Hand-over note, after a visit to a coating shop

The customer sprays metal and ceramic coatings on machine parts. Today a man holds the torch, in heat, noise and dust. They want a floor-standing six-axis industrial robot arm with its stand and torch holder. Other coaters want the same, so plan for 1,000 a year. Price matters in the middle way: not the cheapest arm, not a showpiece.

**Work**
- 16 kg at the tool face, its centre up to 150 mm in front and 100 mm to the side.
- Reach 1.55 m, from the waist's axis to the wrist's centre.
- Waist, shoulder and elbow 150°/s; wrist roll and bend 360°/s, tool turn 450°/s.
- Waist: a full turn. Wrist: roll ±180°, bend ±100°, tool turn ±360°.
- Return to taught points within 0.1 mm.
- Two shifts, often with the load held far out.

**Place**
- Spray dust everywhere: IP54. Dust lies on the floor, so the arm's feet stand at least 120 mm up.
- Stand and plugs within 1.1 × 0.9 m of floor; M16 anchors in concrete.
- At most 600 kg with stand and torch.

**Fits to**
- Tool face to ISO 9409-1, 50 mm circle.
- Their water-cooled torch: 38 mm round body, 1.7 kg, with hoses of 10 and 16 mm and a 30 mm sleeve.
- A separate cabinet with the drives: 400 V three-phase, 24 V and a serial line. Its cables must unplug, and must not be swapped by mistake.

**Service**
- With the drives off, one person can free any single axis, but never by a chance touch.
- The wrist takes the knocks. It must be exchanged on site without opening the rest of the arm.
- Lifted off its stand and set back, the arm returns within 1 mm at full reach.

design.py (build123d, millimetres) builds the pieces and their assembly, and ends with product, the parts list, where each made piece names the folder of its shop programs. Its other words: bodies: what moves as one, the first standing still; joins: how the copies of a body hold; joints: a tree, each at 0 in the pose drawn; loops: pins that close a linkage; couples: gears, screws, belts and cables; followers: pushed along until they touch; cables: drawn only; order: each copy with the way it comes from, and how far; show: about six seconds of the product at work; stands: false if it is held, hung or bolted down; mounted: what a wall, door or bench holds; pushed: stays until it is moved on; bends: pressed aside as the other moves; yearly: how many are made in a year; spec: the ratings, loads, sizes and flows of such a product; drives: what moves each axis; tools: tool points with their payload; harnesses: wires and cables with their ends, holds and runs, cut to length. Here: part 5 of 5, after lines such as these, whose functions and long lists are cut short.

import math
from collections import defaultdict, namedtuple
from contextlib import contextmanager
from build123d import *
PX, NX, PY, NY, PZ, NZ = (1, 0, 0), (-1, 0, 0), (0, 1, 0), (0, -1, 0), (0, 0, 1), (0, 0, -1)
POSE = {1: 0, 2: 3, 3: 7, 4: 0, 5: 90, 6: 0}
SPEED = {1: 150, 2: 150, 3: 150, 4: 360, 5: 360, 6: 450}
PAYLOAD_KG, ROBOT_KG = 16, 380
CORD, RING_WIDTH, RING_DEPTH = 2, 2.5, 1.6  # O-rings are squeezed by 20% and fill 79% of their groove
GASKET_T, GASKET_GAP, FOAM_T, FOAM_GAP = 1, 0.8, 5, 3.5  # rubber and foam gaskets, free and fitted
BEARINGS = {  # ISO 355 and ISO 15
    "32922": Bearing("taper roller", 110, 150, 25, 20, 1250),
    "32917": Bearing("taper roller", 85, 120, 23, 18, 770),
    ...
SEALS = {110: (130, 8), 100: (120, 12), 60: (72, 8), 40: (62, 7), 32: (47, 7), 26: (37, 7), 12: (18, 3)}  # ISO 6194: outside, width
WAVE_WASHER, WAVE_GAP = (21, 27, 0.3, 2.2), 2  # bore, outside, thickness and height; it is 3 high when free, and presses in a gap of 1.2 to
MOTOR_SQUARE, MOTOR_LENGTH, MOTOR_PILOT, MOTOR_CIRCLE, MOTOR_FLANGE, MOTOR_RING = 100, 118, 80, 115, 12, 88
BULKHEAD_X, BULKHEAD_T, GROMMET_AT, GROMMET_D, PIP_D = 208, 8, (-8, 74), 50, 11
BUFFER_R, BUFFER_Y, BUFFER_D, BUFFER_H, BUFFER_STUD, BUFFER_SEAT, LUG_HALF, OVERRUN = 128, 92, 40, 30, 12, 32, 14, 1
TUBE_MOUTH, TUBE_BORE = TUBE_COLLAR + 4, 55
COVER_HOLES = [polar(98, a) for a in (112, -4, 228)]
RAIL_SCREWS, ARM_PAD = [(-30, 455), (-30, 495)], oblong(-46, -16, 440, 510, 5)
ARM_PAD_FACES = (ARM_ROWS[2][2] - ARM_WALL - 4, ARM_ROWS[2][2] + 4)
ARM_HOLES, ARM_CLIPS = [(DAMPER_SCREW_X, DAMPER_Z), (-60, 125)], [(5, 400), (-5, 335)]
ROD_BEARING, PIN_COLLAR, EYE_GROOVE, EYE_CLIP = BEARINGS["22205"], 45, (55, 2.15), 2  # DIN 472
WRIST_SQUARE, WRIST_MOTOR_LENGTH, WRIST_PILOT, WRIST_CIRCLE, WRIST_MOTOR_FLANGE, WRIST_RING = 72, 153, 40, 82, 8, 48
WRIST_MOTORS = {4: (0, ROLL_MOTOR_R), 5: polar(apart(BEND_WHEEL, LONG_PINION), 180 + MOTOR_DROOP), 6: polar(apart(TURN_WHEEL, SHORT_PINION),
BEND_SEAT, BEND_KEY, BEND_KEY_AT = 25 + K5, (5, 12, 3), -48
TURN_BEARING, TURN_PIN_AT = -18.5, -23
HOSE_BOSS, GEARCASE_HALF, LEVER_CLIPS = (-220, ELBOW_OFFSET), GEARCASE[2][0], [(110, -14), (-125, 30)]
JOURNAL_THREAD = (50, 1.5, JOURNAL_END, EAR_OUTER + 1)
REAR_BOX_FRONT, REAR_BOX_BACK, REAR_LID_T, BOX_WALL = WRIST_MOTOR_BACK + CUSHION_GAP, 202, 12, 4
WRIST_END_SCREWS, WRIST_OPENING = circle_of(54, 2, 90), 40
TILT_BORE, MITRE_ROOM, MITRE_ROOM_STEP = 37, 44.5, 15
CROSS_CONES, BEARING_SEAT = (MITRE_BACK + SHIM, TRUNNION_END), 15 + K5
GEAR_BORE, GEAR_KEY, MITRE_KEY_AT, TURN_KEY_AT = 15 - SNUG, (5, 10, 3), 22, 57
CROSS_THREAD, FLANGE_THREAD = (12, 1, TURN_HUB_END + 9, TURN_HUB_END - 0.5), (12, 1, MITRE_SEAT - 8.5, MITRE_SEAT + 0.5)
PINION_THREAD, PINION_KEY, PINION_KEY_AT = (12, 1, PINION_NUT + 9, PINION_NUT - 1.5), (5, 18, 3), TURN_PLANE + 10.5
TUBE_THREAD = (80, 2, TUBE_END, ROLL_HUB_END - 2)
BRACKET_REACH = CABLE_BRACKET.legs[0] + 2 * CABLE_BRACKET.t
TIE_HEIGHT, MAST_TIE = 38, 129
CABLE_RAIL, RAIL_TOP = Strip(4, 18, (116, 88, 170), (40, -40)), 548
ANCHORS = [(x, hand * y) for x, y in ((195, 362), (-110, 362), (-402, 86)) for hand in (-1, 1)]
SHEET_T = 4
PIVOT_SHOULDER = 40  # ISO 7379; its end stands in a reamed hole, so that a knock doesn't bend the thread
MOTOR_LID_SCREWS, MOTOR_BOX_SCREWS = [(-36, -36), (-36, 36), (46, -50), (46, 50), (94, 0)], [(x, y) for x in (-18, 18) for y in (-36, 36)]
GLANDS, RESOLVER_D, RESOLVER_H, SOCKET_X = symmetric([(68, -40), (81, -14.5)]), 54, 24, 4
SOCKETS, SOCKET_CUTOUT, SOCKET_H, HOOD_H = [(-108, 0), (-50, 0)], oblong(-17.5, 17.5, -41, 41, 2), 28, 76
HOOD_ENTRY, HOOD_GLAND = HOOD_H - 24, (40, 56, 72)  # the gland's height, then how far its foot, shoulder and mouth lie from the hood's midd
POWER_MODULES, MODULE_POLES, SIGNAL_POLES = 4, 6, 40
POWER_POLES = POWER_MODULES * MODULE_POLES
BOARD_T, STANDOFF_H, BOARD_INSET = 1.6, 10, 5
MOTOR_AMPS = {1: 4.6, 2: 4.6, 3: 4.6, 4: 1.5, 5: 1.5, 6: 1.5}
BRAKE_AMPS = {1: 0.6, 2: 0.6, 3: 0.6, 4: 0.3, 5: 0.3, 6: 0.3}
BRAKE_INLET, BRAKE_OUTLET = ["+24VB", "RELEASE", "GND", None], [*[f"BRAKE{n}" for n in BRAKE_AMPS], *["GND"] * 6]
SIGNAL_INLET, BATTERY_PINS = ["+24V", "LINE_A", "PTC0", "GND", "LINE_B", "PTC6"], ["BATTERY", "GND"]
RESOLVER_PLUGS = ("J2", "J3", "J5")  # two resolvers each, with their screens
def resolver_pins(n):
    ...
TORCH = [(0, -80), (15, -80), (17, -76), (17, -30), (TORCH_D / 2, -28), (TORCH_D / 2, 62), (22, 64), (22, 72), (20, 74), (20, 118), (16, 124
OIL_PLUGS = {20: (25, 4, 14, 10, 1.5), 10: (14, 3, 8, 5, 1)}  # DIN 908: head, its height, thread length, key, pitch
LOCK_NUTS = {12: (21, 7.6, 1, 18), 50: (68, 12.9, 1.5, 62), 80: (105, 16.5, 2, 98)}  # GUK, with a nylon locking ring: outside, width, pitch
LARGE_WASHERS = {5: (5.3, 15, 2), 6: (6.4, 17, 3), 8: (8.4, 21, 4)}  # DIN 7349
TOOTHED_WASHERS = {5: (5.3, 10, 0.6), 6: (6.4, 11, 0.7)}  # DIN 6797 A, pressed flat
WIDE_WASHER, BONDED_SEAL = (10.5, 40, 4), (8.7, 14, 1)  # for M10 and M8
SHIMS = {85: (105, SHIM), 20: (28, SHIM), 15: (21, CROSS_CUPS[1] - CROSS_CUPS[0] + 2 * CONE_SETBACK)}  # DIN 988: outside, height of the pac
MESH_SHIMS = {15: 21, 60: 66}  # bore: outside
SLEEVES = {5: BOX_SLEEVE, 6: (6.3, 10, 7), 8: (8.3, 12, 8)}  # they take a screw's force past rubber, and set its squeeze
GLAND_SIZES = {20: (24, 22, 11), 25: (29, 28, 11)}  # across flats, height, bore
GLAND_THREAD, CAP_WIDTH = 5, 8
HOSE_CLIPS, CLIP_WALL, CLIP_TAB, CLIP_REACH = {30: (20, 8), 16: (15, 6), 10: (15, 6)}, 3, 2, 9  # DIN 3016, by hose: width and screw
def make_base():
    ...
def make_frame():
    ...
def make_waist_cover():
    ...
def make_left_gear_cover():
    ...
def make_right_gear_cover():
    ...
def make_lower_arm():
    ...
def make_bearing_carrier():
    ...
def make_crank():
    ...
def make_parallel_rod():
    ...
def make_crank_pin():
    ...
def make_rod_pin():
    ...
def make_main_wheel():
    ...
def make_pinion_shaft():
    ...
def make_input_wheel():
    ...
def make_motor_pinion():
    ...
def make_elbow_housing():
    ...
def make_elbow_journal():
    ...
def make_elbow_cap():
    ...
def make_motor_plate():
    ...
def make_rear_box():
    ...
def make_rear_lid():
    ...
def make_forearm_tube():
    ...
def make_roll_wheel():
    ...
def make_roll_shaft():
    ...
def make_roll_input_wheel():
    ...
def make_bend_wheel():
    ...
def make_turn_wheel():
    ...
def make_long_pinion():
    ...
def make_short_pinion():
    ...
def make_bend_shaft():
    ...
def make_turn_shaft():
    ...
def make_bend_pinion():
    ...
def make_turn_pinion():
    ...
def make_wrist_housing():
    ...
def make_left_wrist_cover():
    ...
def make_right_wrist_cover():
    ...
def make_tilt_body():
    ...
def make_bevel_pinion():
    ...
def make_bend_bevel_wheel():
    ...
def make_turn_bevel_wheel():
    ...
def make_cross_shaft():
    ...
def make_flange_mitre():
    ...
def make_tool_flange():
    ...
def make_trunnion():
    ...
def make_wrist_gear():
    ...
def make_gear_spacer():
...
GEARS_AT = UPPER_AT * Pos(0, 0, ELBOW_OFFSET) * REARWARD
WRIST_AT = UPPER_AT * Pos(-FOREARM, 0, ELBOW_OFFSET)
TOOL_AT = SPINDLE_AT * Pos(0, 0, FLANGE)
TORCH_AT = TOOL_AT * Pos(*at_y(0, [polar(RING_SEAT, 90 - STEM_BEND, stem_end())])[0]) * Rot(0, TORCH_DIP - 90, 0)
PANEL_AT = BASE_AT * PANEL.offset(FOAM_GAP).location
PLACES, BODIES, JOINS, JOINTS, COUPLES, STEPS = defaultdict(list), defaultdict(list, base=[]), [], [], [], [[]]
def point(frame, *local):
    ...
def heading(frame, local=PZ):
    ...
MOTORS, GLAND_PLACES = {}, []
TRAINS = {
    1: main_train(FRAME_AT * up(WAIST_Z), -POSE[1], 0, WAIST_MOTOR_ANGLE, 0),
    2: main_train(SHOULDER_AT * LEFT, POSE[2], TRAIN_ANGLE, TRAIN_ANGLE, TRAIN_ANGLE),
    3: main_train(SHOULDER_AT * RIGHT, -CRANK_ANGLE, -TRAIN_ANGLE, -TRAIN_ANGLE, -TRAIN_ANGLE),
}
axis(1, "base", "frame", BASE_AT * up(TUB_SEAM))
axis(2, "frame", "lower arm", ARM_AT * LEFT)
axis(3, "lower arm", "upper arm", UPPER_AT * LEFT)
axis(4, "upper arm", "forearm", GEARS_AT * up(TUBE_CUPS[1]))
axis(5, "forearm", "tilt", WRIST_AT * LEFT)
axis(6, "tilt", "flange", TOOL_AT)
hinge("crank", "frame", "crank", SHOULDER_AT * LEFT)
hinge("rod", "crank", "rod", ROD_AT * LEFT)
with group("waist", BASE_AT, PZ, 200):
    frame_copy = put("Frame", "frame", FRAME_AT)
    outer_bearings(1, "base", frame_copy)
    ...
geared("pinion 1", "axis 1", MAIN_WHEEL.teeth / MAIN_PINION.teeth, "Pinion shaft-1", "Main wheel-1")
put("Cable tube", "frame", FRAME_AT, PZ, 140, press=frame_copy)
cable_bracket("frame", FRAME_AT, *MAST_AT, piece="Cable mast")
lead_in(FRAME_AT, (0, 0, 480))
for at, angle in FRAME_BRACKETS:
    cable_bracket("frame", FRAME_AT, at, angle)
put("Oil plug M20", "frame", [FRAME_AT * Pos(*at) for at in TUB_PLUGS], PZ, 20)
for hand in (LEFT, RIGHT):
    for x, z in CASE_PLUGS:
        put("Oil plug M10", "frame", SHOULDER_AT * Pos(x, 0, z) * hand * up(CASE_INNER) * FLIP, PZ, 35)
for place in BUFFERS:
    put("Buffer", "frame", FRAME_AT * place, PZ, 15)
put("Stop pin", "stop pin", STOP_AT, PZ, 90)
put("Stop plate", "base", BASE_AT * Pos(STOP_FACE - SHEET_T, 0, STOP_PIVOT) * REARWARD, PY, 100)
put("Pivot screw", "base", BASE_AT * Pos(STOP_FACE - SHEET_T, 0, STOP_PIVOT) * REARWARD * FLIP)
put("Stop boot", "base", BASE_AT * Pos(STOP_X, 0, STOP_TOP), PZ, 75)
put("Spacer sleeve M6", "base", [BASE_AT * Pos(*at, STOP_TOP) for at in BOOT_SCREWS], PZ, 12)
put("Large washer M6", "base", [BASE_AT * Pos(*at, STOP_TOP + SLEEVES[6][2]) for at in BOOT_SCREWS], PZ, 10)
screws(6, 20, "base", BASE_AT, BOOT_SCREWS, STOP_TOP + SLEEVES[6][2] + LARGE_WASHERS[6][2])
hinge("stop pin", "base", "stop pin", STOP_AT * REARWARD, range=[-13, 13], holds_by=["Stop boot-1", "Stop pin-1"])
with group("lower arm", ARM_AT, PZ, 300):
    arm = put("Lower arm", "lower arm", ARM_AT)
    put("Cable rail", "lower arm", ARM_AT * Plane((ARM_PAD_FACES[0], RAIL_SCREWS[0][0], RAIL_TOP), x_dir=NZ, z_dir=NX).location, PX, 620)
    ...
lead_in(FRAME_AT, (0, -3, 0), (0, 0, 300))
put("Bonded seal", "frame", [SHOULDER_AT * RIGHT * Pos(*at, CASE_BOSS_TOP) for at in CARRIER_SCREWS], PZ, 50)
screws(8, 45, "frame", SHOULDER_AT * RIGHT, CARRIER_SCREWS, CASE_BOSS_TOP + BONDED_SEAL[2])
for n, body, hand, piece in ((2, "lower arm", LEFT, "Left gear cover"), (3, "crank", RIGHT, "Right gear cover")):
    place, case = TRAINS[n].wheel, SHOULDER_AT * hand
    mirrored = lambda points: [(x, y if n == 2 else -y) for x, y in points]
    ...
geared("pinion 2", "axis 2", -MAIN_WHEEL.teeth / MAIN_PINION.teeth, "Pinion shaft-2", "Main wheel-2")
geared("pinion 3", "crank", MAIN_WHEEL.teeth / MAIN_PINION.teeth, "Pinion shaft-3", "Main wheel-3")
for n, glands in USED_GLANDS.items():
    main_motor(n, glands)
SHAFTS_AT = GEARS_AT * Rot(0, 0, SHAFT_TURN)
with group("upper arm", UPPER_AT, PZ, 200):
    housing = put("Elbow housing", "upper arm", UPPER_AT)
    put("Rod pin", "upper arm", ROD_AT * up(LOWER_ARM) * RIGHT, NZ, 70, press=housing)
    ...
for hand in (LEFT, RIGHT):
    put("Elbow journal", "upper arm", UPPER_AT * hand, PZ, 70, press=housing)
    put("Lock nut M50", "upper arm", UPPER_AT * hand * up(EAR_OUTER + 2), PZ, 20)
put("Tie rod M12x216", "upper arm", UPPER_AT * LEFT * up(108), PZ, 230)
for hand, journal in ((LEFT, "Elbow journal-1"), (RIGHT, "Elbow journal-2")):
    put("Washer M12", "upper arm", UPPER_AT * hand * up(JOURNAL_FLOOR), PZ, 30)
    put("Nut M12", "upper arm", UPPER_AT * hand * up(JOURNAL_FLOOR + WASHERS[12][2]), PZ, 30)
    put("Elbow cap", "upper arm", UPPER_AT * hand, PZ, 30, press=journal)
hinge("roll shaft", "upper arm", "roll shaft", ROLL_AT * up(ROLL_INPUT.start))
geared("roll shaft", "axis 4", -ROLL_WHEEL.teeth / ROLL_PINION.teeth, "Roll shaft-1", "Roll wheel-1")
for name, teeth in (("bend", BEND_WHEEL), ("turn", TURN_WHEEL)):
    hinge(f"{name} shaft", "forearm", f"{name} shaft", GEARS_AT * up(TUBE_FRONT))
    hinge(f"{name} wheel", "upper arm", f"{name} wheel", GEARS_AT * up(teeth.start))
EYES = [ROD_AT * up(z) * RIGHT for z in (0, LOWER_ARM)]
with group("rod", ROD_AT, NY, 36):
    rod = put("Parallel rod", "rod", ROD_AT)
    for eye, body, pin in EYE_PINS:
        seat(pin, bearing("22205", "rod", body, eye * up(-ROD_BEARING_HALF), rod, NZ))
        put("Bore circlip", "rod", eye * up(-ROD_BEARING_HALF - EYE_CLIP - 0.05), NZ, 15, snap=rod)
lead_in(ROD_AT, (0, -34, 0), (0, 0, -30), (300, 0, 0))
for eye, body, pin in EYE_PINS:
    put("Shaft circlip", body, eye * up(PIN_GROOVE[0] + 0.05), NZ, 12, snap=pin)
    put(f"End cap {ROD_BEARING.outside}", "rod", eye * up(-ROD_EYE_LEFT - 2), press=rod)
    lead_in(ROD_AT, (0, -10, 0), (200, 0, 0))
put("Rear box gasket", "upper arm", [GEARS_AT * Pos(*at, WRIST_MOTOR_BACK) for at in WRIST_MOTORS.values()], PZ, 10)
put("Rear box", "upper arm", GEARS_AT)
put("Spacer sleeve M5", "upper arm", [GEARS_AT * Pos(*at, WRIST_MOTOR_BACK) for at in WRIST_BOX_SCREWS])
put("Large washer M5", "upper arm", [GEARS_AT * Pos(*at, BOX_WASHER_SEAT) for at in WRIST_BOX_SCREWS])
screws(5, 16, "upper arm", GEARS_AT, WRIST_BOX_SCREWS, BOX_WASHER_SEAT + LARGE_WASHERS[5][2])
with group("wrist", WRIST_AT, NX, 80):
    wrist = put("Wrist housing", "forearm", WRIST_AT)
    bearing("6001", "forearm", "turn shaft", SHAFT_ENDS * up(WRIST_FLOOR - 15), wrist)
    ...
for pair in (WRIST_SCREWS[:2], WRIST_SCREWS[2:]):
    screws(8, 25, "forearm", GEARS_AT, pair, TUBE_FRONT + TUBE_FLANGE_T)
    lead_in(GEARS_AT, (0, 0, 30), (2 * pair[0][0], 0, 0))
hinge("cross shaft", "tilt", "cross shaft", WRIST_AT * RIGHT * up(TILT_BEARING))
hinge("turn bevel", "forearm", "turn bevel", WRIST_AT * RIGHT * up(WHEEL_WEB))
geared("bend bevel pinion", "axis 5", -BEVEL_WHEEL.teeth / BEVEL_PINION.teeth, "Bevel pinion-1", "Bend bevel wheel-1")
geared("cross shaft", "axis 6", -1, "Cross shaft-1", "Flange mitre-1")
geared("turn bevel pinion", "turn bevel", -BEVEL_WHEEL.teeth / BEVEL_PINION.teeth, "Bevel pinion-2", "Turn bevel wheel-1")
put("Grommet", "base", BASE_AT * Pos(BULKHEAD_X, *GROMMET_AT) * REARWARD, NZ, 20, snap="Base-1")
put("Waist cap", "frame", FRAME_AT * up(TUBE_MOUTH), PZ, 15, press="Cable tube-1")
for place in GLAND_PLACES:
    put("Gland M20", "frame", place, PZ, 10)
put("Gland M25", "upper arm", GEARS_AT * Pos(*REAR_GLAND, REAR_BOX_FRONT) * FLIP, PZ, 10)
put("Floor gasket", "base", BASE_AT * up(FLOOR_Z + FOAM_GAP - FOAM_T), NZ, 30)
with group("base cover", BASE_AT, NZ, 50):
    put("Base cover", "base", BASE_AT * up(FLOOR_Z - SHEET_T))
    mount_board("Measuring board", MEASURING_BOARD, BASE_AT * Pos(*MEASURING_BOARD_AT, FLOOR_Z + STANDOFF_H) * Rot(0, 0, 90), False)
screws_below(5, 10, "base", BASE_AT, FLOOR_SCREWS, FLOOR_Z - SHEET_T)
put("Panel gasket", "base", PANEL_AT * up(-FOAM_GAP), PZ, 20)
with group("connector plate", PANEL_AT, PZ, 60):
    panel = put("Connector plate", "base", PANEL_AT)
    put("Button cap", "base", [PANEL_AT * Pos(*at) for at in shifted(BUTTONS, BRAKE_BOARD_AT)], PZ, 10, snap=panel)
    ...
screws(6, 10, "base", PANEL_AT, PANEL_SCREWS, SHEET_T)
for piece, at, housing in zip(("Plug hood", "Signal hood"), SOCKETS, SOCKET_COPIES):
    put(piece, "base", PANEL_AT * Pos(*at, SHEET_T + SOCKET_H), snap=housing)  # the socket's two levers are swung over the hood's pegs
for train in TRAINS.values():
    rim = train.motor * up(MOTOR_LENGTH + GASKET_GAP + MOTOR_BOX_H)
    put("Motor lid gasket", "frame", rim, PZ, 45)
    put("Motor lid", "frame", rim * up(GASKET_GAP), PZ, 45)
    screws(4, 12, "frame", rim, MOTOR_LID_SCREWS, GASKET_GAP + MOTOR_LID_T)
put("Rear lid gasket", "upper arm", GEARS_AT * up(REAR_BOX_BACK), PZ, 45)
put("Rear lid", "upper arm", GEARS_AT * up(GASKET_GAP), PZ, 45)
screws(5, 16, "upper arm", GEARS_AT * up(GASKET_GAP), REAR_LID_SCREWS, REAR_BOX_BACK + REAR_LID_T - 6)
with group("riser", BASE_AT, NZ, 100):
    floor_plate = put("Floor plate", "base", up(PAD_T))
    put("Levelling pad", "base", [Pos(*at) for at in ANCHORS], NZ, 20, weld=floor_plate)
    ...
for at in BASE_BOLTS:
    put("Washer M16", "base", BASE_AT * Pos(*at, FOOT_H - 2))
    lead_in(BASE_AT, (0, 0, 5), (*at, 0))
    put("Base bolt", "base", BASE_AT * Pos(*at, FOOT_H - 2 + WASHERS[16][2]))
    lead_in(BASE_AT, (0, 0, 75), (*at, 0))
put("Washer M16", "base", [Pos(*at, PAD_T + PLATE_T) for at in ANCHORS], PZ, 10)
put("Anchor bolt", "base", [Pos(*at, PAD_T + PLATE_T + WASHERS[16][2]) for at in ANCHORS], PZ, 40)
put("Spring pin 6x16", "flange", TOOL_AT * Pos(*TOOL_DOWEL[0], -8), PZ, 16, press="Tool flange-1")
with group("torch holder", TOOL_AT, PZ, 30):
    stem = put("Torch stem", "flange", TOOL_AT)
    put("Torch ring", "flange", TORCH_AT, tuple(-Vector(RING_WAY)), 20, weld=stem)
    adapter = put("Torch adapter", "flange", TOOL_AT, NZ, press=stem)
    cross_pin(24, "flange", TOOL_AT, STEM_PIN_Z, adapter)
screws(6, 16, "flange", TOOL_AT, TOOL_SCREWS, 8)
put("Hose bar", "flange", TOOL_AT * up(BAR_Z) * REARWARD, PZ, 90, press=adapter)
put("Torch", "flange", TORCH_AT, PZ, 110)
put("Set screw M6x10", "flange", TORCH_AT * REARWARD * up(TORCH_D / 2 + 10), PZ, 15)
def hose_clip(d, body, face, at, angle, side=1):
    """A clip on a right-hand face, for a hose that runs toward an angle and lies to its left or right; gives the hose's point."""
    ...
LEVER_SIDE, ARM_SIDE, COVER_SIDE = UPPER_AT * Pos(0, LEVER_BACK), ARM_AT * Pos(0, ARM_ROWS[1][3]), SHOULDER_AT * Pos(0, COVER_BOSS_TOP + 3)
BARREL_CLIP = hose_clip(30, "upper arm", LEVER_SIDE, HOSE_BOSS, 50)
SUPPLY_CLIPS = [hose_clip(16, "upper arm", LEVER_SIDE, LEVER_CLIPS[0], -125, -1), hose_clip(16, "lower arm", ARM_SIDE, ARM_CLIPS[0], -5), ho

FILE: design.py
POWDER_CLIPS = [hose_clip(10, "upper arm", LEVER_SIDE, LEVER_CLIPS[1], -35, -1), hose_clip(10, "lower arm", ARM_SIDE, ARM_CLIPS[1], -40), hose_clip(10, "frame", COVER_SIDE, COVER_HOLES[2], -95, -1)]


def copies(piece, part):
    return [place * part for place in PLACES[piece]]


if __name__ == "__main__":
    assembly = Compound(children=[
        *copies("Frame", make_frame()),  # Frame
        *copies("Bearing 32917 outer ring", make_outer_ring("32917")),  # Bearing 32917 outer ring
        *copies("Bearing 32917 inner ring", make_inner_ring("32917")),  # Bearing 32917 inner ring
        *copies("Bearing 30204 outer ring", make_outer_ring("30204")),  # Bearing 30204 outer ring
        *copies("Bearing 30204 inner ring", make_inner_ring("30204")),  # Bearing 30204 inner ring
        *copies("Pinion shaft", make_pinion_shaft()),  # Pinion shaft
        *copies("Key 6x18", make_key(6, 18)),  # Key 6x18
        *copies("Input wheel", make_input_wheel()),  # Input wheel
        *copies("Shim pack 20", make_shim_pack(20)),  # Shim pack 20
        *copies("Main wheel", make_main_wheel()),  # Main wheel
        *copies("Shaft seal 60", make_shaft_seal(60)),  # Shaft seal 60
        *copies("Shim pack 85", make_shim_pack(85)),  # Shim pack 85
        *copies("Dowel 8x20", make_dowel(8, 20)),  # Dowel 8x20
        *copies("Waist cover", make_waist_cover()),  # Waist cover
        *copies("Shaft seal 110", make_shaft_seal(110)),  # Shaft seal 110
        *copies("Bearing 32922 outer ring", make_outer_ring("32922")),  # Bearing 32922 outer ring
        *copies("Bearing 32922 inner ring", make_inner_ring("32922")),  # Bearing 32922 inner ring
        *copies("Dowel 8x18", make_dowel(8, 18)),  # Dowel 8x18
        *copies("Oil plug M10", make_oil_plug(10)),  # Oil plug M10
        *copies("Screw M8x25", make_screw(8, 25)),  # Screw M8x25
        *copies("Base", make_base()),  # Base
        *copies("Screw M10x40", make_screw(10, 40)),  # Screw M10x40
        *copies("Cable bracket", make_cable_bracket()),  # Cable bracket
        *copies("Screw M6x10", make_screw(6, 10)),  # Screw M6x10
        *copies("Toothed washer M6", make_toothed_washer(6)),  # Toothed washer M6
        *copies("Cable tube", make_cable_tube()),  # Cable tube
        *copies("Cable mast", make_cable_mast()),  # Cable mast
        *copies("Oil plug M20", make_oil_plug(20)),  # Oil plug M20
        *copies("Buffer", make_buffer()),  # Buffer
        *copies("Stop pin", make_stop_pin()),  # Stop pin
        *copies("Stop plate", make_stop_plate()),  # Stop plate
        *copies("Pivot screw", make_pivot_screw()),  # Pivot screw
        *copies("Stop boot", make_stop_boot()),  # Stop boot
        *copies("Spacer sleeve M6", make_spacer_sleeve(6)),  # Spacer sleeve M6
        *copies("Large washer M6", make_large_washer(6)),  # Large washer M6
        *copies("Screw M6x20", make_screw(6, 20)),  # Screw M6x20
        *copies("Lower arm", make_lower_arm()),  # Lower arm
        *copies("Cable rail", make_cable_rail()),  # Cable rail
        *copies("Screw M4x20", make_screw(4, 20)),  # Screw M4x20
        *copies("Elbow sleeve", make_elbow_sleeve()),  # Elbow sleeve
        *copies("Bearing 61826 outer ring", make_outer_ring("61826")),  # Bearing 61826 outer ring
        *copies("Bearing 61826 inner ring", make_inner_ring("61826")),  # Bearing 61826 inner ring
        *copies("Bearing carrier", make_bearing_carrier()),  # Bearing carrier
        *copies("Elbow damper", make_elbow_damper()),  # Elbow damper
        *copies("Rod damper", make_rod_damper()),  # Rod damper
        *copies("Spacer sleeve M8", make_spacer_sleeve(8)),  # Spacer sleeve M8
        *copies("Large washer M8", make_large_washer(8)),  # Large washer M8
        *copies("Button screw M8x20", make_button_screw(8, 20)),  # Button screw M8x20
        *copies("Bonded seal", make_bonded_seal()),  # Bonded seal
        *copies("Screw M8x45", make_screw(8, 45)),  # Screw M8x45
        *copies("Screw M10x45", make_screw(10, 45)),  # Screw M10x45
        *copies("End cap 72", make_end_cap(72)),  # End cap 72
        *copies("Left gear cover", make_left_gear_cover()),  # Left gear cover
        *copies("Screw M8x30", make_screw(8, 30)),  # Screw M8x30
        *copies("Set screw M6x10", make_set_screw(6, 10)),  # Set screw M6x10
        *copies("Crank", make_crank()),  # Crank
        *copies("Crank pin", make_crank_pin()),  # Crank pin
        *copies("Rod pin", make_rod_pin()),  # Rod pin
        *copies("Wide washer", make_wide_washer()),  # Wide washer
        *copies("Screw M10x20", make_screw(10, 20)),  # Screw M10x20
        *copies("Clamp disc", make_clamp_disc()),  # Clamp disc
        *copies("Screw M10x60", make_screw(10, 60)),  # Screw M10x60
        *copies("Right gear cover", make_right_gear_cover()),  # Right gear cover
        *copies("O-ring 88", make_o_ring(88)),  # O-ring 88
        *copies("Main motor", make_main_motor()),  # Main motor
        *copies("Main rotor", make_main_rotor()),  # Main rotor
        *copies("Motor pinion", make_motor_pinion()),  # Motor pinion
        *copies("Spring pin 4x24", make_spring_pin(4, 24)),  # Spring pin 4x24
        *copies("Motor box gasket", make_motor_box_gasket()),  # Motor box gasket
        *copies("Motor box", make_motor_box()),  # Motor box
        *copies("Screw M5x12", make_screw(5, 12)),  # Screw M5x12
        *copies("Blanking plug", make_blanking_plug()),  # Blanking plug
        *copies("Elbow housing", make_elbow_housing()),  # Elbow housing
        *copies("Screw M10x35", make_screw(10, 35)),  # Screw M10x35
        *copies("Shaft seal 100", make_shaft_seal(100)),  # Shaft seal 100
        *copies("Forearm tube", make_forearm_tube()),  # Forearm tube
        *copies("Dowel 6x14", make_dowel(6, 14)),  # Dowel 6x14
        *copies("Shaft seal 32", make_shaft_seal(32)),  # Shaft seal 32
        *copies("Bearing 6205 outer ring", make_outer_ring("6205")),  # Bearing 6205 outer ring
        *copies("Bearing 6205 inner ring", make_inner_ring("6205")),  # Bearing 6205 inner ring
        *copies("Bend shaft", make_bend_shaft()),  # Bend shaft
        *copies("Shaft seal 12", make_shaft_seal(12)),  # Shaft seal 12
        *copies("Key 8x25", make_key(8, 25)),  # Key 8x25
        *copies("Bearing 6001 outer ring", make_outer_ring("6001")),  # Bearing 6001 outer ring
        *copies("Bearing 6001 inner ring", make_inner_ring("6001")),  # Bearing 6001 inner ring
        *copies("Roll wheel", make_roll_wheel()),  # Roll wheel
        *copies("Lock nut M80", make_lock_nut(80)),  # Lock nut M80
        *copies("Roll shaft", make_roll_shaft()),  # Roll shaft
        *copies("Roll input wheel", make_roll_input_wheel()),  # Roll input wheel
        *copies("Spring pin 4x20", make_spring_pin(4, 20)),  # Spring pin 4x20
        *copies("Key 5x12", make_key(5, 12)),  # Key 5x12
        *copies("Bend wheel", make_bend_wheel()),  # Bend wheel
        *copies("Bend pinion", make_bend_pinion()),  # Bend pinion
        *copies("Shaft circlip", make_shaft_circlip()),  # Shaft circlip
        *copies("Turn shaft", make_turn_shaft()),  # Turn shaft
        *copies("Turn pinion", make_turn_pinion()),  # Turn pinion
        *copies("Turn wheel", make_turn_wheel()),  # Turn wheel
        *copies("Dowel 6x16", make_dowel(6, 16)),  # Dowel 6x16
        *copies("Motor plate", make_motor_plate()),  # Motor plate
        *copies("Wave washer", make_wave_washer()),  # Wave washer
        *copies("Screw M6x50", make_screw(6, 50)),  # Screw M6x50
        *copies("Screw M6x40", make_screw(6, 40)),  # Screw M6x40
        *copies("O-ring 48", make_o_ring(48)),  # O-ring 48
        *copies("Wrist motor", make_wrist_motor()),  # Wrist motor
        *copies("Wrist rotor", make_wrist_rotor()),  # Wrist rotor
        *copies("Long pinion", make_long_pinion()),  # Long pinion
        *copies("Spring pin 3x16", make_spring_pin(3, 16)),  # Spring pin 3x16
        *copies("Screw M5x16", make_screw(5, 16)),  # Screw M5x16
        *copies("Short pinion", make_short_pinion()),  # Short pinion
        *copies("Bearing 30206 outer ring", make_outer_ring("30206")),  # Bearing 30206 outer ring
        *copies("Bearing 30206 inner ring", make_inner_ring("30206")),  # Bearing 30206 inner ring
        *copies("Shaft seal 40", make_shaft_seal(40)),  # Shaft seal 40
        *copies("Elbow journal", make_elbow_journal()),  # Elbow journal
        *copies("Lock nut M50", make_lock_nut(50)),  # Lock nut M50
        *copies("Tie rod M12x216", make_tie_rod(12, 216)),  # Tie rod M12x216
        *copies("Washer M12", make_washer(12)),  # Washer M12
        *copies("Nut M12", make_nut(12)),  # Nut M12
        *copies("Elbow cap", make_elbow_cap()),  # Elbow cap
        *copies("Parallel rod", make_parallel_rod()),  # Parallel rod
        *copies("Bearing 22205 outer ring", make_outer_ring("22205")),  # Bearing 22205 outer ring
        *copies("Bearing 22205 inner ring", make_inner_ring("22205")),  # Bearing 22205 inner ring
        *copies("Bore circlip", make_bore_circlip()),  # Bore circlip
        *copies("End cap 52", make_end_cap(52)),  # End cap 52
        *copies("Rear box gasket", make_rear_box_gasket()),  # Rear box gasket
        *copies("Rear box", make_rear_box()),  # Rear box
        *copies("Spacer sleeve M5", make_spacer_sleeve(5)),  # Spacer sleeve M5
        *copies("Large washer M5", make_large_washer(5)),  # Large washer M5
        *copies("Wrist housing", make_wrist_housing()),  # Wrist housing
        *copies("Bevel pinion", make_bevel_pinion()),  # Bevel pinion
        *copies("Mesh shim 15", make_mesh_shim(15)),  # Mesh shim 15
        *copies("Bearing 3002 outer ring", make_outer_ring("3002")),  # Bearing 3002 outer ring
        *copies("Bearing 3002 inner ring", make_inner_ring("3002")),  # Bearing 3002 inner ring
        *copies("Pinion spacer", make_pinion_spacer()),  # Pinion spacer
        *copies("Bearing 6002 outer ring", make_outer_ring("6002")),  # Bearing 6002 outer ring
        *copies("Bearing 6002 inner ring", make_inner_ring("6002")),  # Bearing 6002 inner ring
        *copies("Gear spacer", make_gear_spacer()),  # Gear spacer
        *copies("Key 5x18", make_key(5, 18)),  # Key 5x18
        *copies("Wrist gear", make_wrist_gear()),  # Wrist gear
        *copies("Bearing keeper", make_bearing_keeper()),  # Bearing keeper
        *copies("Screw M4x10", make_screw(4, 10)),  # Screw M4x10
        *copies("Tilt body", make_tilt_body()),  # Tilt body
        *copies("Bearing 30202 outer ring", make_outer_ring("30202")),  # Bearing 30202 outer ring
        *copies("Bearing 30202 inner ring", make_inner_ring("30202")),  # Bearing 30202 inner ring
        *copies("Bearing 32904 outer ring", make_outer_ring("32904")),  # Bearing 32904 outer ring
        *copies("Bearing 32904 inner ring", make_inner_ring("32904")),  # Bearing 32904 inner ring
        *copies("Shaft seal 26", make_shaft_seal(26)),  # Shaft seal 26
        *copies("Flange sleeve", make_flange_sleeve()),  # Flange sleeve
        *copies("Tool flange", make_tool_flange()),  # Tool flange
        *copies("Flange spacer", make_flange_spacer()),  # Flange spacer
        *copies("Key 5x10", make_key(5, 10)),  # Key 5x10
        *copies("Flange mitre", make_flange_mitre()),  # Flange mitre
        *copies("Lock nut M12", make_lock_nut(12)),  # Lock nut M12
        *copies("End cap 37", make_end_cap(37)),  # End cap 37
        *copies("Bearing 61812 outer ring", make_outer_ring("61812")),  # Bearing 61812 outer ring
        *copies("Bearing 61812 inner ring", make_inner_ring("61812")),  # Bearing 61812 inner ring
        *copies("Mesh shim 60", make_mesh_shim(60)),  # Mesh shim 60
        *copies("Bend bevel wheel", make_bend_bevel_wheel()),  # Bend bevel wheel
        *copies("Dowel 4x10", make_dowel(4, 10)),  # Dowel 4x10
        *copies("Screw M5x45", make_screw(5, 45)),  # Screw M5x45
        *copies("Trunnion", make_trunnion()),  # Trunnion
        *copies("Cross shaft", make_cross_shaft()),  # Cross shaft
        *copies("Shim pack 15", make_shim_pack(15)),  # Shim pack 15
        *copies("Screw M4x35", make_screw(4, 35)),  # Screw M4x35
        *copies("Turn bevel wheel", make_turn_bevel_wheel()),  # Turn bevel wheel
        *copies("Left wrist gasket", make_left_wrist_gasket()),  # Left wrist gasket
        *copies("Left wrist cover", make_left_wrist_cover()),  # Left wrist cover
        *copies("Screw M4x14", make_screw(4, 14)),  # Screw M4x14
        *copies("Right wrist gasket", make_right_wrist_gasket()),  # Right wrist gasket
        *copies("Right wrist cover", make_right_wrist_cover()),  # Right wrist cover
        *copies("Screw M4x12", make_screw(4, 12)),  # Screw M4x12
        *copies("Grommet", make_grommet()),  # Grommet
        *copies("Waist cap", make_waist_cap()),  # Waist cap
        *copies("Gland M20", make_gland(20)),  # Gland M20
        *copies("Gland M25", make_gland(25)),  # Gland M25
        *copies("Floor gasket", make_floor_gasket()),  # Floor gasket
        *copies("Base cover", make_base_cover()),  # Base cover
        *copies("Standoff M3x10", make_standoff(3, 10)),  # Standoff M3x10
        *copies("Measuring board", make_measuring_board()),  # Measuring board
        *copies("Screw M3x6", make_screw(3, 6)),  # Screw M3x6
        *copies("Screw M5x10", make_screw(5, 10)),  # Screw M5x10
        *copies("Panel gasket", make_panel_gasket()),  # Panel gasket
        *copies("Connector plate", make_connector_plate()),  # Connector plate
        *copies("Button cap", make_button_cap()),  # Button cap
        *copies("Light pipe", make_light_pipe()),  # Light pipe
        *copies("Brake board", make_brake_board()),  # Brake board
        *copies("Button guard", make_button_guard()),  # Button guard
        *copies("Battery", make_battery()),  # Battery
        *copies("Toothed washer M5", make_toothed_washer(5)),  # Toothed washer M5
        *copies("Screw M5x6", make_screw(5, 6)),  # Screw M5x6
        *copies("Socket", make_socket()),  # Socket
        *copies("Signal socket", make_socket()),  # Signal socket
        *copies("Screw M4x8", make_screw(4, 8)),  # Screw M4x8
        *copies("Plug hood", make_plug_hood()),  # Plug hood
        *copies("Signal hood", make_plug_hood()),  # Signal hood
        *copies("Motor lid gasket", make_motor_lid_gasket()),  # Motor lid gasket
        *copies("Motor lid", make_motor_lid()),  # Motor lid
        *copies("Rear lid gasket", make_rear_lid_gasket()),  # Rear lid gasket
        *copies("Rear lid", make_rear_lid()),  # Rear lid
        *copies("Floor plate", make_floor_plate()),  # Floor plate
        *copies("Levelling pad", make_levelling_pad()),  # Levelling pad
        *copies("Riser post", make_riser_post()),  # Riser post
        *copies("Riser web", make_riser_web()),  # Riser web
        *copies("Rear web", make_rear_web()),  # Rear web
        *copies("Top plate", make_top_plate()),  # Top plate
        *copies("Guide sleeve", make_guide_sleeve()),  # Guide sleeve
        *copies("Washer M16", make_washer(16)),  # Washer M16
        *copies("Base bolt", make_base_bolt()),  # Base bolt
        *copies("Anchor bolt", make_anchor_bolt()),  # Anchor bolt
        *copies("Spring pin 6x16", make_spring_pin(6, 16)),  # Spring pin 6x16
        *copies("Torch stem", make_torch_stem()),  # Torch stem
        *copies("Torch ring", make_torch_ring()),  # Torch ring
        *copies("Torch adapter", make_torch_adapter()),  # Torch adapter
        *copies("Screw M6x16", make_screw(6, 16)),  # Screw M6x16
        *copies("Hose bar", make_hose_bar()),  # Hose bar
        *copies("Torch", make_torch()),  # Torch
        *copies("Hose clip 30", make_hose_clip(30)),  # Hose clip 30
        *copies("Hose clip 16", make_hose_clip(16)),  # Hose clip 16
        *copies("Hose clip 10", make_hose_clip(10)),  # Hose clip 10
        *copies("Screw M8x16", make_screw(8, 16)),  # Screw M8x16
        *copies("Screw M6x12", make_screw(6, 12)),  # Screw M6x12
    ])

# ---- The product
ORANGE, DARK, GEAR_STEEL, SHAFT_STEEL = "#d4481e paint", "#2a2a30 paint", "case-hardening steel 16MnCr5", "alloy steel 42CrMo4"
MADE = {
    ("mild steel S235", DARK): ["Floor plate", "Levelling pad", "Riser post", "Riser web", "Rear web", "Top plate"],
    ("ductile iron", ORANGE): ["Base", "Frame", "Waist cover", "Left gear cover", "Right gear cover", "Lower arm", "Crank", "Parallel rod", "Forearm tube"],
    ("aluminium A356", ORANGE): ["Motor box", "Motor lid", "Elbow housing", "Motor plate", "Rear box", "Rear lid", "Wrist housing", "Left wrist cover", "Tilt body"],
    ("aluminium 6061-T6", ORANGE): ["Right wrist cover"],
    ("aluminium 6061-T6", "dark grey anodised aluminium"): ["Torch adapter"],
    (GEAR_STEEL, "ground steel"): ["Main wheel", "Pinion shaft", "Input wheel", "Motor pinion", "Roll wheel", "Roll shaft", "Roll input wheel", "Bend wheel", "Turn wheel", "Long pinion", "Short pinion", "Bend pinion", "Turn pinion", "Wrist gear", "Bevel pinion", "Bend bevel wheel", "Turn bevel wheel", "Cross shaft", "Flange mitre", "Flange sleeve"],
    (SHAFT_STEEL, "steel"): ["Crank pin", "Rod pin", "Elbow journal", "Bend shaft", "Turn shaft", "Trunnion", "Tool flange", "Clamp disc"],
    ("steel C45", ORANGE): ["Bearing carrier"],
    (SHAFT_STEEL, "zinc steel"): ["Stop pin", "Torch stem", "Torch ring"],
    ("steel C45", "steel"): ["Pinion spacer", "Flange spacer", "Gear spacer"],
    ("steel C45", "blackened steel"): ["Cable tube", "Guide sleeve"],
    ("mild steel S235", "zinc steel"): ["Stop plate", "Cable bracket", "Cable mast", "Cable rail", "Base cover", "Bearing keeper"],
    ("mild steel S235", ORANGE): ["Connector plate", "Button guard"],
    ("stainless steel 304", "stainless steel"): ["Hose bar"],
    ("acetal (POM)", "black plastic"): ["Elbow sleeve"],
    ("rubber NBR", "#d4481e rubber"): ["Elbow cap"],
    ("rubber NBR", "black rubber"): ["Stop boot", "Waist cap"],
    ("rubber NBR", "#a8381c rubber"): ["Elbow damper", "Rod damper"],
    ("FR4", "green"): ["Measuring board", "Brake board"],
    ("rubber NBR", "dark grey rubber"): [name for name, sizes in GASKETS.items() if sizes[1] != FOAM_T],
    ("foam", "black rubber"): [name for name, sizes in GASKETS.items() if sizes[1] == FOAM_T],
}


def thread(male, d, pitch, start, end, at=(0, 0)):
    return {"male": male, "d": d, "pitch": pitch, "from": [*at, start], "to": [*at, end]}


MAIN_SERVO = "AC servo motor 100 mm flange, 189 long with its sunk end shield, 400 V 2 kW, 6.4 N m rated, 19 N m peak, 5000 rpm at most, 4.6 A, with resolver, thermistor and 24 V 12 N m brake"
WRIST_SERVO = "AC servo motor 72 mm flange, 400 V 0.5 kW, 1.6 N m rated, 4.8 N m peak, 5000 rpm at most, 1.5 A, with resolver, thermistor and 24 V 2 N m brake"
BULKHEAD_HOUSING, SIDE_HOOD = "heavy-duty connector size 16 B, bulkhead housing with locking clips and flange gasket", "heavy-duty connector size 16 B, high side-entry hood"
POWER_INSERT = f"modular insert with a leading PE contact and {POWER_MODULES} touch-proof {MODULE_POLES}-pin crimp modules, 830 V 16 A 8 kV"  # such as Han-Modular with Han E Protected modules
SIGNAL_INSERT = f"{SIGNAL_POLES}-pin crimp insert, 250 V 10 A"  # such as Han 40 D
BOUGHT = {
    "Main motor": {"bought": MAIN_SERVO, "material": "aluminium, steel and copper", "finish": ORANGE, "grams": 5600, "threads": [thread(False, 5, 0.8, MOTOR_LENGTH, MOTOR_LENGTH - 10, at) for at in MOTOR_BOX_SCREWS]},
    "Main rotor": {"bought": MAIN_SERVO, "material": "steel", "finish": "steel", "grams": 1400},
    "Wrist motor": {"bought": WRIST_SERVO, "material": "aluminium, steel and copper", "finish": ORANGE, "grams": 2300, "threads": [thread(False, 5, 0.8, WRIST_MOTOR_LENGTH, WRIST_MOTOR_LENGTH - 10, at) for at in WRIST_END_SCREWS]},
    "Wrist rotor": {"bought": WRIST_SERVO, "material": "steel", "finish": "steel", "grams": 600},
    "Base bolt": {"bought": "ISO4017 M16x70", "finish": "blackened steel"},
    "Anchor bolt": {"bought": "concrete anchor bolt M16, hexagon head", "material": "steel", "finish": "blackened steel"},
    "Pivot screw": {"bought": "shoulder screw ISO 7379 10 x 40, M8, class 12.9", "material": "steel", "finish": "zinc steel", "threads": [thread(True, 8, 1.25, -PIVOT_SHOULDER, -PIVOT_SHOULDER - 13)]},
    "Buffer": {"bought": f"stop buffer {BUFFER_D} x {BUFFER_H}, polyurethane rubber 90 Shore A, M8 stud", "material": "rubber", "finish": "black rubber", "grams": 70, "threads": [thread(True, 8, 1.25, 0, -BUFFER_STUD)]},
    "Blanking plug": {"bought": "blanking plug M20 x 1.5, nickel-plated brass", "material": "brass", "finish": "nickel", "threads": [thread(True, 20, 1.5, 0, -GLAND_THREAD)]},
    "Shaft circlip": {"bought": "shaft circlip DIN 471 25 x 1.2", "material": "spring steel", "finish": "blackened steel", "flexible": True},
    "Bore circlip": {"bought": f"bore circlip DIN 472 {ROD_BEARING.outside} x {EYE_CLIP}", "material": "spring steel", "finish": "blackened steel", "flexible": True},
    f"Standoff M3x{STANDOFF_H}": {"bought": "hexagon standoff M3 x 10, male-female, brass", "material": "brass", "finish": "brass", "threads": [thread(True, 3, 0.5, 0, -4), thread(False, 3, 0.5, STANDOFF_H, STANDOFF_H - 6)]},
    "Battery": {"bought": "primary back-up battery pack 3.6 V 5.2 Ah with fuse, in a holder", "material": "plastic", "finish": "black plastic", "grams": 60},
    "Socket": {"bought": f"{BULKHEAD_HOUSING}, male {POWER_INSERT}", "material": "aluminium, with spring steel clips", "finish": "#62666a paint", "grams": 290},
    "Plug hood": {"bought": f"{SIDE_HOOD}, female {POWER_INSERT}", "material": "aluminium", "finish": "#62666a paint", "grams": 410},
    "Signal socket": {"bought": f"{BULKHEAD_HOUSING}, male {SIGNAL_INSERT}", "material": "aluminium, with spring steel clips", "finish": "#62666a paint", "grams": 220},
    "Signal hood": {"bought": f"{SIDE_HOOD}, female {SIGNAL_INSERT}", "material": "aluminium", "finish": "#62666a paint", "grams": 340},
    "Wide washer": {"bought": "shaft end washer {} x {} x {}".format(*WIDE_WASHER), "material": "steel", "finish": "zinc steel"},
    "Wave washer": {"bought": "wave spring washer for ball bearings, {} x {} x {}, three waves, 3 high when free, 50 N at 2".format(*WAVE_WASHER), "material": "spring steel", "finish": "blackened steel", "flexible": True},
    "Bonded seal": {"bought": "bonded seal washer M8, 8.7 x 14 x 1", "material": "steel", "finish": "zinc steel"},
    "Grommet": {"bought": "split rubber grommet for a 50 mm hole in an 8 mm wall, bore 16", "material": "rubber", "finish": "black rubber"},
    "Button cap": {"bought": "silicone sealing cap for a push button, 12 mm hole", "material": "silicone", "finish": "black rubber"},
    "Light pipe": {"bought": "sealed panel light pipe 5 x 12, with crush ribs", "material": "PC", "finish": "clear"},
    "Torch": {"bought": "water-cooled thermal spray torch, 38 mm lance", "material": "stainless steel", "finish": "dark grey paint", "grams": 1700},
    **{f"Bearing {name} {ring} ring": {"bought": f"{b.kind} bearing {name}, {b.bore} x {b.outside} x {b.width}", "material": "bearing steel 100Cr6", "finish": "ground steel", "grams": round(share * b.grams)} for name, b in BEARINGS.items() for ring, share in (("outer", 0.4), ("inner", 0.6))},
    **{f"Shaft seal {d}": {"bought": f"rotary shaft seal {d} x {size[0]} x {size[1]}, {'type AS with dust lip' if d > 12 else 'type A'}, nbr", "material": "rubber", "finish": "black rubber", "grams": round((size[0] ** 2 - d**2) * size[1] / 750, 1)} for d, size in SEALS.items()},

    **{f"End cap {d}": {"bought": f"sealing end cap {d} x {CAP_WIDTH}, nbr on steel", "material": "rubber", "finish": finish, "grams": d // 2} for d, finish in ((72, "black rubber"), (TILT_BORE, "black rubber"), (ROD_BEARING.outside, ORANGE))},
    **{f"Hose clip {d}": {"bought": f"rubber-lined P-clip DIN 3016-1, {d} x {width}, for M{screw}", "material": "steel", "finish": "blackened steel", "grams": d} for d, (width, screw) in HOSE_CLIPS.items()},
    **{f"Oil plug M{d}": {"bought": f"screw plug DIN908 M{d}x{size[4]}, steel, with seal", "material": "steel", "finish": ORANGE if d > 10 else "zinc steel", "threads": [thread(True, d, size[4], 0, -size[2])]} for d, size in OIL_PLUGS.items()},
    **{f"Lock nut M{d}": {"bought": f"self-locking slotted bearing nut GUK M{d} x {size[2]}, with nylon ring", "material": "steel", "finish": "steel", "threads": [thread(False, d, size[2], 0, size[1])]} for d, size in LOCK_NUTS.items()},
    **{f"Gland M{d}": {"bought": f"split brass cable gland M{d} x 1.5, IP68, with a multi-hole insert that seals and grips each lead", "material": "brass", "finish": "nickel", "threads": [thread(True, d, 1.5, 0, -GLAND_THREAD)]} for d in GLAND_SIZES},
    **{f"Large washer M{d}": {"bought": f"thick washer DIN 7349 M{d}", "material": "steel", "finish": "zinc steel"} for d in LARGE_WASHERS},
    **{f"Shim pack {d}": {"bought": f"shim rings DIN 988 {d} x {size[0]}", "material": "steel", "finish": "steel"} for d, size in SHIMS.items()},
    **{f"Mesh shim {d}": {"bought": f"precision shim rings {d} x {outside}", "material": "steel", "finish": "steel"} for d, outside in MESH_SHIMS.items()},
    **{f"Toothed washer M{d}": {"bought": f"toothed lock washer DIN 6797 A M{d}", "material": "spring steel", "finish": "zinc steel"} for d in TOOTHED_WASHERS},
    **{f"Spacer sleeve M{d}": {"bought": "steel spacer sleeve {} x {} x {}".format(*size), "material": "steel", "finish": "zinc steel"} for d, size in SLEEVES.items()},
    **{f"O-ring {d}": {"bought": f"ORING {d}x{CORD}", "material": "rubber NBR", "finish": "black rubber"} for d in (MOTOR_RING, WRIST_RING)},
}
STANDARDS = {"Screw": "ISO4762", "Button screw": "ISO7380", "Set screw": "ISO4026", "Dowel": "hardened dowel pin ISO 8734", "Spring pin": "spring pin ISO 8752", "Washer": "ISO7089", "Nut": "ISO7040", "Tie rod": "ROD", "Key": "parallel key DIN6885 A, steel C45,"}
PAINTED_OVER = ("Screw M8x30", "Screw M8x25", "Screw M4x20", "Screw M6x50", "Screw M6x40", "Screw M5x16")
PIECES = {name: {"folder": name.lower().replace(" ", "_"), "material": material, "finish": finish} for (material, finish), names in MADE.items() for name in names} | BOUGHT
for name in PLACES.keys() - PIECES.keys():
    kind, _, size = name.rpartition(" ")
    PIECES[name] = {"bought": f"{STANDARDS[kind]} {size}", "material": "spring steel" if kind == "Spring pin" else "steel", "finish": ORANGE if name in PAINTED_OVER else "blackened steel" if kind in ("Screw", "Washer", "Spring pin") else "zinc steel"}
for name, planned in (("Bevel pinion", PINION_THREAD), ("Elbow journal", JOURNAL_THREAD), ("Forearm tube", TUBE_THREAD), ("Cross shaft", CROSS_THREAD), ("Tool flange", FLANGE_THREAD)):
    PIECES[name]["threads"] = [thread(True, *planned)]

# ---- Wiring
# The cabinet, with the six servo drives and the stop chain whose contactors cut them and the release line, is left out.
# Power socket: 3 x 400 V from each drive, 4.6 A (11.5 A for a second at most) to motors 1 to 3 and 1.5 A (3.5 A peak) to motors 4 to 6, each with its earth;
#   24 V 2.7 A on RELEASE through the brake board to the six spring brakes, and 24 V on +24VB, fused at 4 A, to the transistors that its buttons switch.
#   The phases take pins 1 to 18, in the first three modules; the brakes' 24 V takes pins 19 to 21, alone in the fourth.
# The socket's leading PE contact earths the base, the connector plate, the six motors and the resolver cables' screens.
# Signal socket: 24 V 0.2 A, RS-485 and the thermistor loop to the measuring board, which makes 5 V and 3.3 V and reads the six resolvers,
#   each over a screened cable of four pairs; with the cabinet off, the 3.6 V battery lets it go on reading them in bursts and counting turns.
TRUNK_R, BRANCH_R = 8.2, 5.8
RAIL_X = ARM_PAD_FACES[0] - strip_section(CABLE_RAIL).bounding_box().max.Y


def socket_end(k, poles, amps):
    return {"on": "Connector plate-1", "drawn": SOCKET_COPIES[k], "by": f"heavy-duty {poles}", "amps": amps, "at": point(PANEL_AT, *SOCKETS[k], SHEET_T - 8), "out": heading(PANEL_AT, NZ), "keyed": "coding pins"}


def plug_end(n, kind, place, way):
    return {"on": MOTORS[n][0], "by": kind, "at": point(place, 0, 0, 0), "out": heading(place, way), "row": heading(place, PY), "keyed": "numbered sleeves"}


def tie(copy, frame, at, along):
    return {"tie": copy, "at": point(frame, *at), "along": heading(frame, along)}


def bracket_tie(k, radius, along):
    return tie(f"Cable bracket-{k}", PLACES["Cable bracket"][k - 1], (BRACKET_REACH + radius, 0, TIE_HEIGHT), along)


def gland(d, k):
    place = PLACES[f"Gland M{d}"][k - 1]
    return {"by": f"Gland M{d}-{k}", "at": point(place, 0, 0, 10), "along": heading(place), "after": f"Gland M{d}-{k}"}


def led(frame, *points):
    return [point(frame, *p) for p in points]


def covered(cover, *via):
    return {"via": via, "cover": cover}


ENDS = {
    "power": socket_end(0, POWER_POLES, 16),
    "earth": {"on": "Base-1", "by": "ring M6", "at": point(EARTH_AT, 0, 0, 0), "out": PX, "row": NZ},
    "release": {"board": "Brake board-1", "ref": "J1"},
    "brakes": {"board": "Brake board-1", "ref": "J2"},
    "panel earth": {"on": "Connector plate-1", "by": "ring M5", "at": point(PANEL_EARTH_AT, 0, 0, 0), "out": heading(PANEL_AT, PY), "row": heading(PANEL_AT, NZ)},
    "earths": {"by": "splice", "at": point(BASE_AT, 305, -70, 100), "along": PY},
    **{f"resolvers {k}": {"board": "Measuring board-1", "ref": ref, "keyed": "numbered sleeves"} for k, ref in enumerate(RESOLVER_PLUGS)},
}
HOLDS = {
    "base": bracket_tie(1, TRUNK_R, PY),
    "bulkhead": {"by": "Grommet-1", "at": point(PLACES["Grommet"][0], 0, 0, BULKHEAD_T / 2), "along": PX, "after": "Grommet-1"},
    "waist": tie("Cable mast-1", PLACES["Cable mast"][0], (BRACKET_REACH + TRUNK_R, 0, MAST_TIE), PZ),
    "left": bracket_tie(2, BRANCH_R, PY),
    "right": bracket_tie(3, BRANCH_R - 1.5, PY),
    "arm foot": tie("Cable rail-1", ARM_AT, (RAIL_X - BRANCH_R, RAIL_SCREWS[0][0], 205), PZ),
    "arm head": tie("Cable rail-1", ARM_AT, (ARM_PAD_FACES[0] - CABLE_RAIL.t - BRANCH_R, RAIL_SCREWS[0][0], RAIL_TOP - 12), PZ),
    "rear box": gland(25, 1),
    **{name: gland(20, k) for k, name in enumerate(("signal out", "power out", "signal 1", "power 1", "signal 2", "power 2", "signal 3", "power 3"), 1)},
}
RUNS = [
    covered("sleeve", "power", 125, "earths", 105, "base"),
    ["earths", 75, "earth"],
    ["earths", 150, "panel earth"],
    covered("sleeve", "release", 225, *led(BASE_AT, (322, 70, 108), (285, 2, 82)), "base"),
    covered("sleeve", "brakes", 190, *led(BASE_AT, (322, 22, 108), (280, -4, 80)), "base"),
    *[[f"resolvers {k}", length, "base"] for k, length in enumerate((115, 105, 125))],
    # Through the waist the wires lie greased in a loose, closed jacket, so that each twists by itself
    ["base", 32, "bulkhead"],
    covered("sleeve", "bulkhead", 590, *led(BASE_AT, (70, -6, 60), (6, -2, 105), (0, 0, 200), (0, 0, TUBE_MOUTH + 15)), "waist"),
    covered("sleeve", "waist", 250, *led(FRAME_AT, (32, -38, 520), (64, -38, 450)), "left"),
    covered("sleeve", "waist", 370, *led(FRAME_AT, (26, -30, 515), (52, -28, 420), (60, 0, 356), (70, 45, 366)), "right"),
    covered("sleeve", "waist", 385, *led(SHOULDER_AT, (40, -32, 0)), "arm foot", 345, *led(ARM_AT, (RAIL_X - BRANCH_R - 2, -30, 365)), "arm head", 380, *led(UPPER_AT, (-26, -12, -30), (0, -12, 26), (50, -24, 48)), "rear box"),
    covered("conduit 8", "left", 220, *led(FRAME_AT, (150, -28, 385), (225, -30, 385)), "power 1"),
    covered("spiral", "left", 250, *led(FRAME_AT, (150, -24, 372), (245, -28, 372)), "signal 1"),
    covered("orange conduit 6", "power out", 460, *led(FRAME_AT, (265, -160, 375), (150, -215, 345)), "power 2"),
    covered("orange conduit 6", "signal out", 440, *led(FRAME_AT, (245, -165, 375), (150, -205, 335)), "signal 2"),
    covered("conduit 6", "right", 410, *led(FRAME_AT, (178, 110, 382), (130, 220, 350)), "power 3"),
    covered("conduit 6", "right", 410, *led(FRAME_AT, (170, 110, 370), (115, 215, 335)), "signal 3"),
]
LEADS = {1: (80, 95), 2: (80, 95), 3: (80, 95), 4: (205, 215), 5: (100, 110), 6: (165, 185)}  # from the gland to each motor's two plugs
WIRES = [["PE", end, "earths.1", "1.5 mm2 green-yellow"] for end in ("power.PE", "earth.1", "panel earth.1")] + [["PE", "resolvers 0.10", "earths.1", "0.5 mm2 green-yellow"]]
WIRES += [[net, f"power.{POWER_POLES - MODULE_POLES + pin}", f"release.{pin}", f"0.75 mm2 {colour} PTFE 600 V", sum(BRAKE_AMPS.values())] for pin, net, colour in zip((1, 2, 3), BRAKE_INLET, ("red", "orange", "blue"))]
RESOLVER_CABLES = []
for n, amps in MOTOR_AMPS.items():
    main, motor, resolver = n in TRAINS, f"motor {n}", f"resolver {n}"
    if main:
        sockets = TRAINS[n].motor * Pos(SOCKET_X, 0, MOTOR_LENGTH + 16) * Rot(180 * (n == 3), 0, 0)
        ENDS |= {motor: plug_end(n, "Mini-Fit 2x3", sockets * Pos(0, 12), PX), resolver: plug_end(n, "Micro-Fit 2x5", sockets * Pos(0, -12), PX)}
        RUNS += [[f"power {n}", LEADS[n][0], motor], [f"signal {n}", LEADS[n][1], resolver]]
    else:
        sockets = GEARS_AT * Pos(*WRIST_MOTORS[n], REAR_BOX_FRONT)
        ENDS |= {motor: plug_end(n, "Mini-Fit 2x3", sockets * Pos(-8, 0), PZ), resolver: plug_end(n, "Micro-Fit 2x5", sockets * Pos(9, 0), PZ)}
        RUNS += [covered("sleeve", "rear box", LEADS[n][0], motor), ["rear box", LEADS[n][1], resolver]]
    for pin, (net, colour) in enumerate(((f"U{n}", "black"), (f"V{n}", "brown"), (f"W{n}", "grey"), ("PE", "green-yellow")), 1):
        WIRES.append([net, "earths.1" if net == "PE" else f"power.{3 * (n - 1) + pin}", f"{motor}.{pin}", f"{0.75 if main else 0.34} mm2 {colour} PTFE flex 600 V", amps * (net != "PE")])
    WIRES += [[net, f"brakes.{n + 6 * k}", f"{motor}.{5 + k}", f"0.25 mm2 {colour} PTFE flex 600 V", BRAKE_AMPS[n]] for k, (net, colour) in enumerate(((f"BRAKE{n}", "red"), ("GND", "blue")))]
    cores = [[net, str(10 * ((n - 1) % 2) + pin), str(pin), colour, 0.02] for pin, (net, colour) in enumerate(zip(resolver_pins(n), ("white", "brown", "green", "yellow", "grey", "pink", "blue", "red", "screen")), 1)]
    RESOLVER_CABLES.append({"kind": "4x2x0.08 screened robot cable", "d": 3.8, "from": f"resolvers {(n - 1) // 2}", "to": resolver, "cores": cores})
RUNS += [["power 1", 80, "power out"], ["signal 1", 92, *led(TRAINS[1].motor, (77, -12, MOTOR_LENGTH + 22)), "signal out"]]
HARNESSES = [
    {"name": "Arm", "after": "@wrist", "ends": ENDS, "holds": HOLDS, "runs": RUNS, "wires": WIRES, "cables": RESOLVER_CABLES},
    {
        "name": "Serial line",
        "after": "@base cover",
        "ends": {"socket": socket_end(1, SIGNAL_POLES, 10), "board": {"board": "Measuring board-1", "ref": "J1"}},
        "runs": [{"via": ["socket", 120, "board"], "cover": "twisted"}],
        "wires": [[net, f"socket.{pin}", f"board.{pin}", f"0.25 mm2 {colour} PTFE flex", 0.2] for pin, (net, colour) in enumerate(zip(SIGNAL_INLET, ("red", "white", "grey", "blue", "green", "pink")), 1)],
    },
    {
        "name": "Battery lead",
        "after": "@base cover",
        "ends": {"cell": {"on": "Battery-1", "by": "lead", "at": point(CELL_AT, 20, 0, 20), "out": heading(CELL_AT), "row": PY, "pitch": 2.5}, "board": {"board": "Measuring board-1", "ref": "J4"}},
        "runs": [{"via": ["cell", 110, "board"], "cover": "twisted"}],
        "wires": [[net, f"cell.{pin}", f"board.{pin}", f"0.25 mm2 {colour} PTFE flex", 0.01] for pin, net, colour in zip((1, 2), BATTERY_PINS, ("red", "black"))],
    },
]
# The torch's hoses hang under the forearm in one sleeve, part at the barrel's clip, and run down the right side from clip to clip; the floor cables go on to the cabinet.
# The program keeps the torch within their slack and off the floor: with the torch on, axis 5 works between 85 and 120 degrees
HOSE_SAG = ["upper arm", point(UPPER_AT, -405, 60, -100), heading(UPPER_AT, (1, 0.4, 0.75))]
HOSE_RISE = ["upper arm", point(UPPER_AT, -305, 112, 0), heading(UPPER_AT, (0.65, 0.3, 1))]
HOSES = [
    {"d": 30, "finish": "black rubber", "through": [["flange", point(TORCH_AT, 0, 0, TORCH[0][1]), heading(TORCH_AT, NZ)], HOSE_SAG, HOSE_RISE, BARREL_CLIP]},
    {"d": 10, "finish": "black rubber", "through": [["flange", point(TORCH_AT, 19, 0, 24), (1, 0, -0.5)], ["flange", point(BASE_AT, -690, 0, 966), (1, 0, 0.25)], HOSE_SAG]},
    {"d": 16, "finish": "black rubber", "through": [
        BARREL_CLIP,
        ["upper arm", point(UPPER_AT, 10, 140, 325), heading(UPPER_AT, PX)],
        ["upper arm", point(UPPER_AT, 140, 140, 140), heading(UPPER_AT, NZ)],
        SUPPLY_CLIPS[0],
        ["upper arm", point(UPPER_AT, 40, 195, -105), heading(UPPER_AT, (-1, 0.2, -0.8))],
        ["lower arm", point(ARM_AT, -60, 135, 490), heading(ARM_AT, (-0.05, -0.7, -1))],
        SUPPLY_CLIPS[1],
        ["lower arm", point(ARM_AT, 160, 115, 440), heading(ARM_AT, (1, 0.35, -0.15))],
        ["frame", point(FRAME_AT, 205, 200, 770), (0.15, 0.15, -1)],
        ["frame", point(FRAME_AT, 160, 235, 585), (-1, 0, -0.4)],
        SUPPLY_CLIPS[2],
        ["frame", point(FRAME_AT, -100, 290, 440), (-0.1, 0.4, -1)],
        ["base", point(BASE_AT, -210, 520, 60), (-0.6, 0.5, -0.6)],
        ["base", (-420, 760, 8), (-1, 0.8, 0)],
    ]},
    {"d": 10, "finish": "black rubber", "through": [
        [*HOSE_RISE[:2], heading(UPPER_AT, (1, 0.2, 0.9))],
        POWDER_CLIPS[0],
        ["lower arm", point(ARM_AT, -5, 245, 530), heading(ARM_AT, (-0.1, -0.1, -1))],
        POWDER_CLIPS[1],
        ["frame", point(FRAME_AT, 30, 220, 800), (-0.1, 0.8, -1)],
        POWDER_CLIPS[2],
        ["frame", point(FRAME_AT, -160, 330, 290), (0, 0.5, -1)],
        ["base", point(BASE_AT, -235, 500, 60), (-0.6, 0.5, -0.6)],
        ["base", (-440, 740, 5), (-1, 0.8, 0)],
    ]},
    *[{"d": 18, "finish": "dark grey rubber", "through": [["base", point(PANEL_AT, u, v - HOOD_GLAND[-1], SHEET_T + SOCKET_H + HOOD_ENTRY), heading(PANEL_AT, NY)], ["base", (640, u, 9), PX], ["base", (700, u, 9), PX]]} for u, v in SOCKETS],
]

RISER_KG, TORCH_KG = 125, 3  # estimates
# N m, rated and peak. The controller holds the motors to what the stop pin (1), the rod's lever (3), the bevel pinion's bearing (5) and the mitres (6) bear.
# At full reach with 16 kg the moment about the shoulder is 950: the rod takes 285 of it to motor 3, which leaves 665 for motor 2.
TORQUES = {1: (690, 1200), 2: (690, 1700), 3: (690, 900), 4: (70, 170), 5: (60, 85), 6: (20, 40)}
REST = {f"axis {n}": 0 for n in POSE}


def stroke(seconds, *angles):
    return {"move": dict(zip(REST, angles)), "seconds": seconds}


product = {
    "name": "Six-axis parallel-rod robot with a thermal spray torch",
    "yearly": 1000,
    "pieces": {name: PIECES[name] for name in PLACES},
    "bodies": BODIES,
    "joins": JOINS,
    "joints": JOINTS,
    "loops": [
        {"between": ["rod", "upper arm"], "at": point(EYES[1], 0, 0, 0), "axis": heading(EYES[1])},
        {"between": ["bend shaft", "bend wheel"], "at": point(SHAFTS_AT, BEND_SEAT / 2, 0, BEND_KEY_AT), "axis": heading(SHAFTS_AT)},
        {"between": ["turn shaft", "turn wheel"], "at": point(SHAFTS_AT, 0, 8, TURN_PIN_AT), "axis": heading(SHAFTS_AT)},
        {"between": ["cross shaft", "turn bevel"], "at": point(WRIST_AT * RIGHT, BEARING_SEAT / 2, 0, TURN_KEY_AT), "axis": heading(WRIST_AT * RIGHT)},
    ],
    "couples": COUPLES,
    "followers": [{"joint": "stop pin", "between": ["Stop pin-1", "Waist cover-1"], "pushed": True}],
    "bends": [["Stop boot-1", "Stop pin-1"]],
    # Motor 3 drives the crank, whose angle is that of axes 2 and 3 together, and motor 6 turns with axis 4 as well as with axis 5
    "drives": [{"joint": f"axis {n}", "by": MOTORS[n], "rated": TORQUES[n][0], "peak": TORQUES[n][1], "speed": SPEED[n], "brake": True, **({"with": f"axis {n - 1}"} if n in (3, 5, 6) else {})} for n in POSE],
    "tools": [{"on": "Tool flange-1", "at": point(TOOL_AT, 0, 0, 0), "payload_kg": PAYLOAD_KG}],
    "harnesses": HARNESSES,
    "cables": HOSES,
    "order": STEPS[0],
    "show": [
        stroke(1, -30, 25, -18, 0, 12, 25),
        stroke(1.4, 30, 25, -18, 0, 12, -25),
        stroke(1.2, -25, 48, -45, 45, 20, 50),
        stroke(1.2, 25, 48, -45, -45, 20, -50),
        stroke(1.2, 0, -15, 20, 0, -5, 0),
        stroke(1, 0, 0, 0, 0, 0, 0),
    ],
    "stands": False,
    "mounted": [f"{piece}-{k + 1}" for piece in ("Levelling pad", "Anchor bolt") for k in range(len(ANCHORS))],
    "spec": {"grams": 1000 * (ROBOT_KG + RISER_KG + TORCH_KG), "volts": 400, "ip": 54, "mates": [["Tool flange-1", "PCD 50"]]},
}
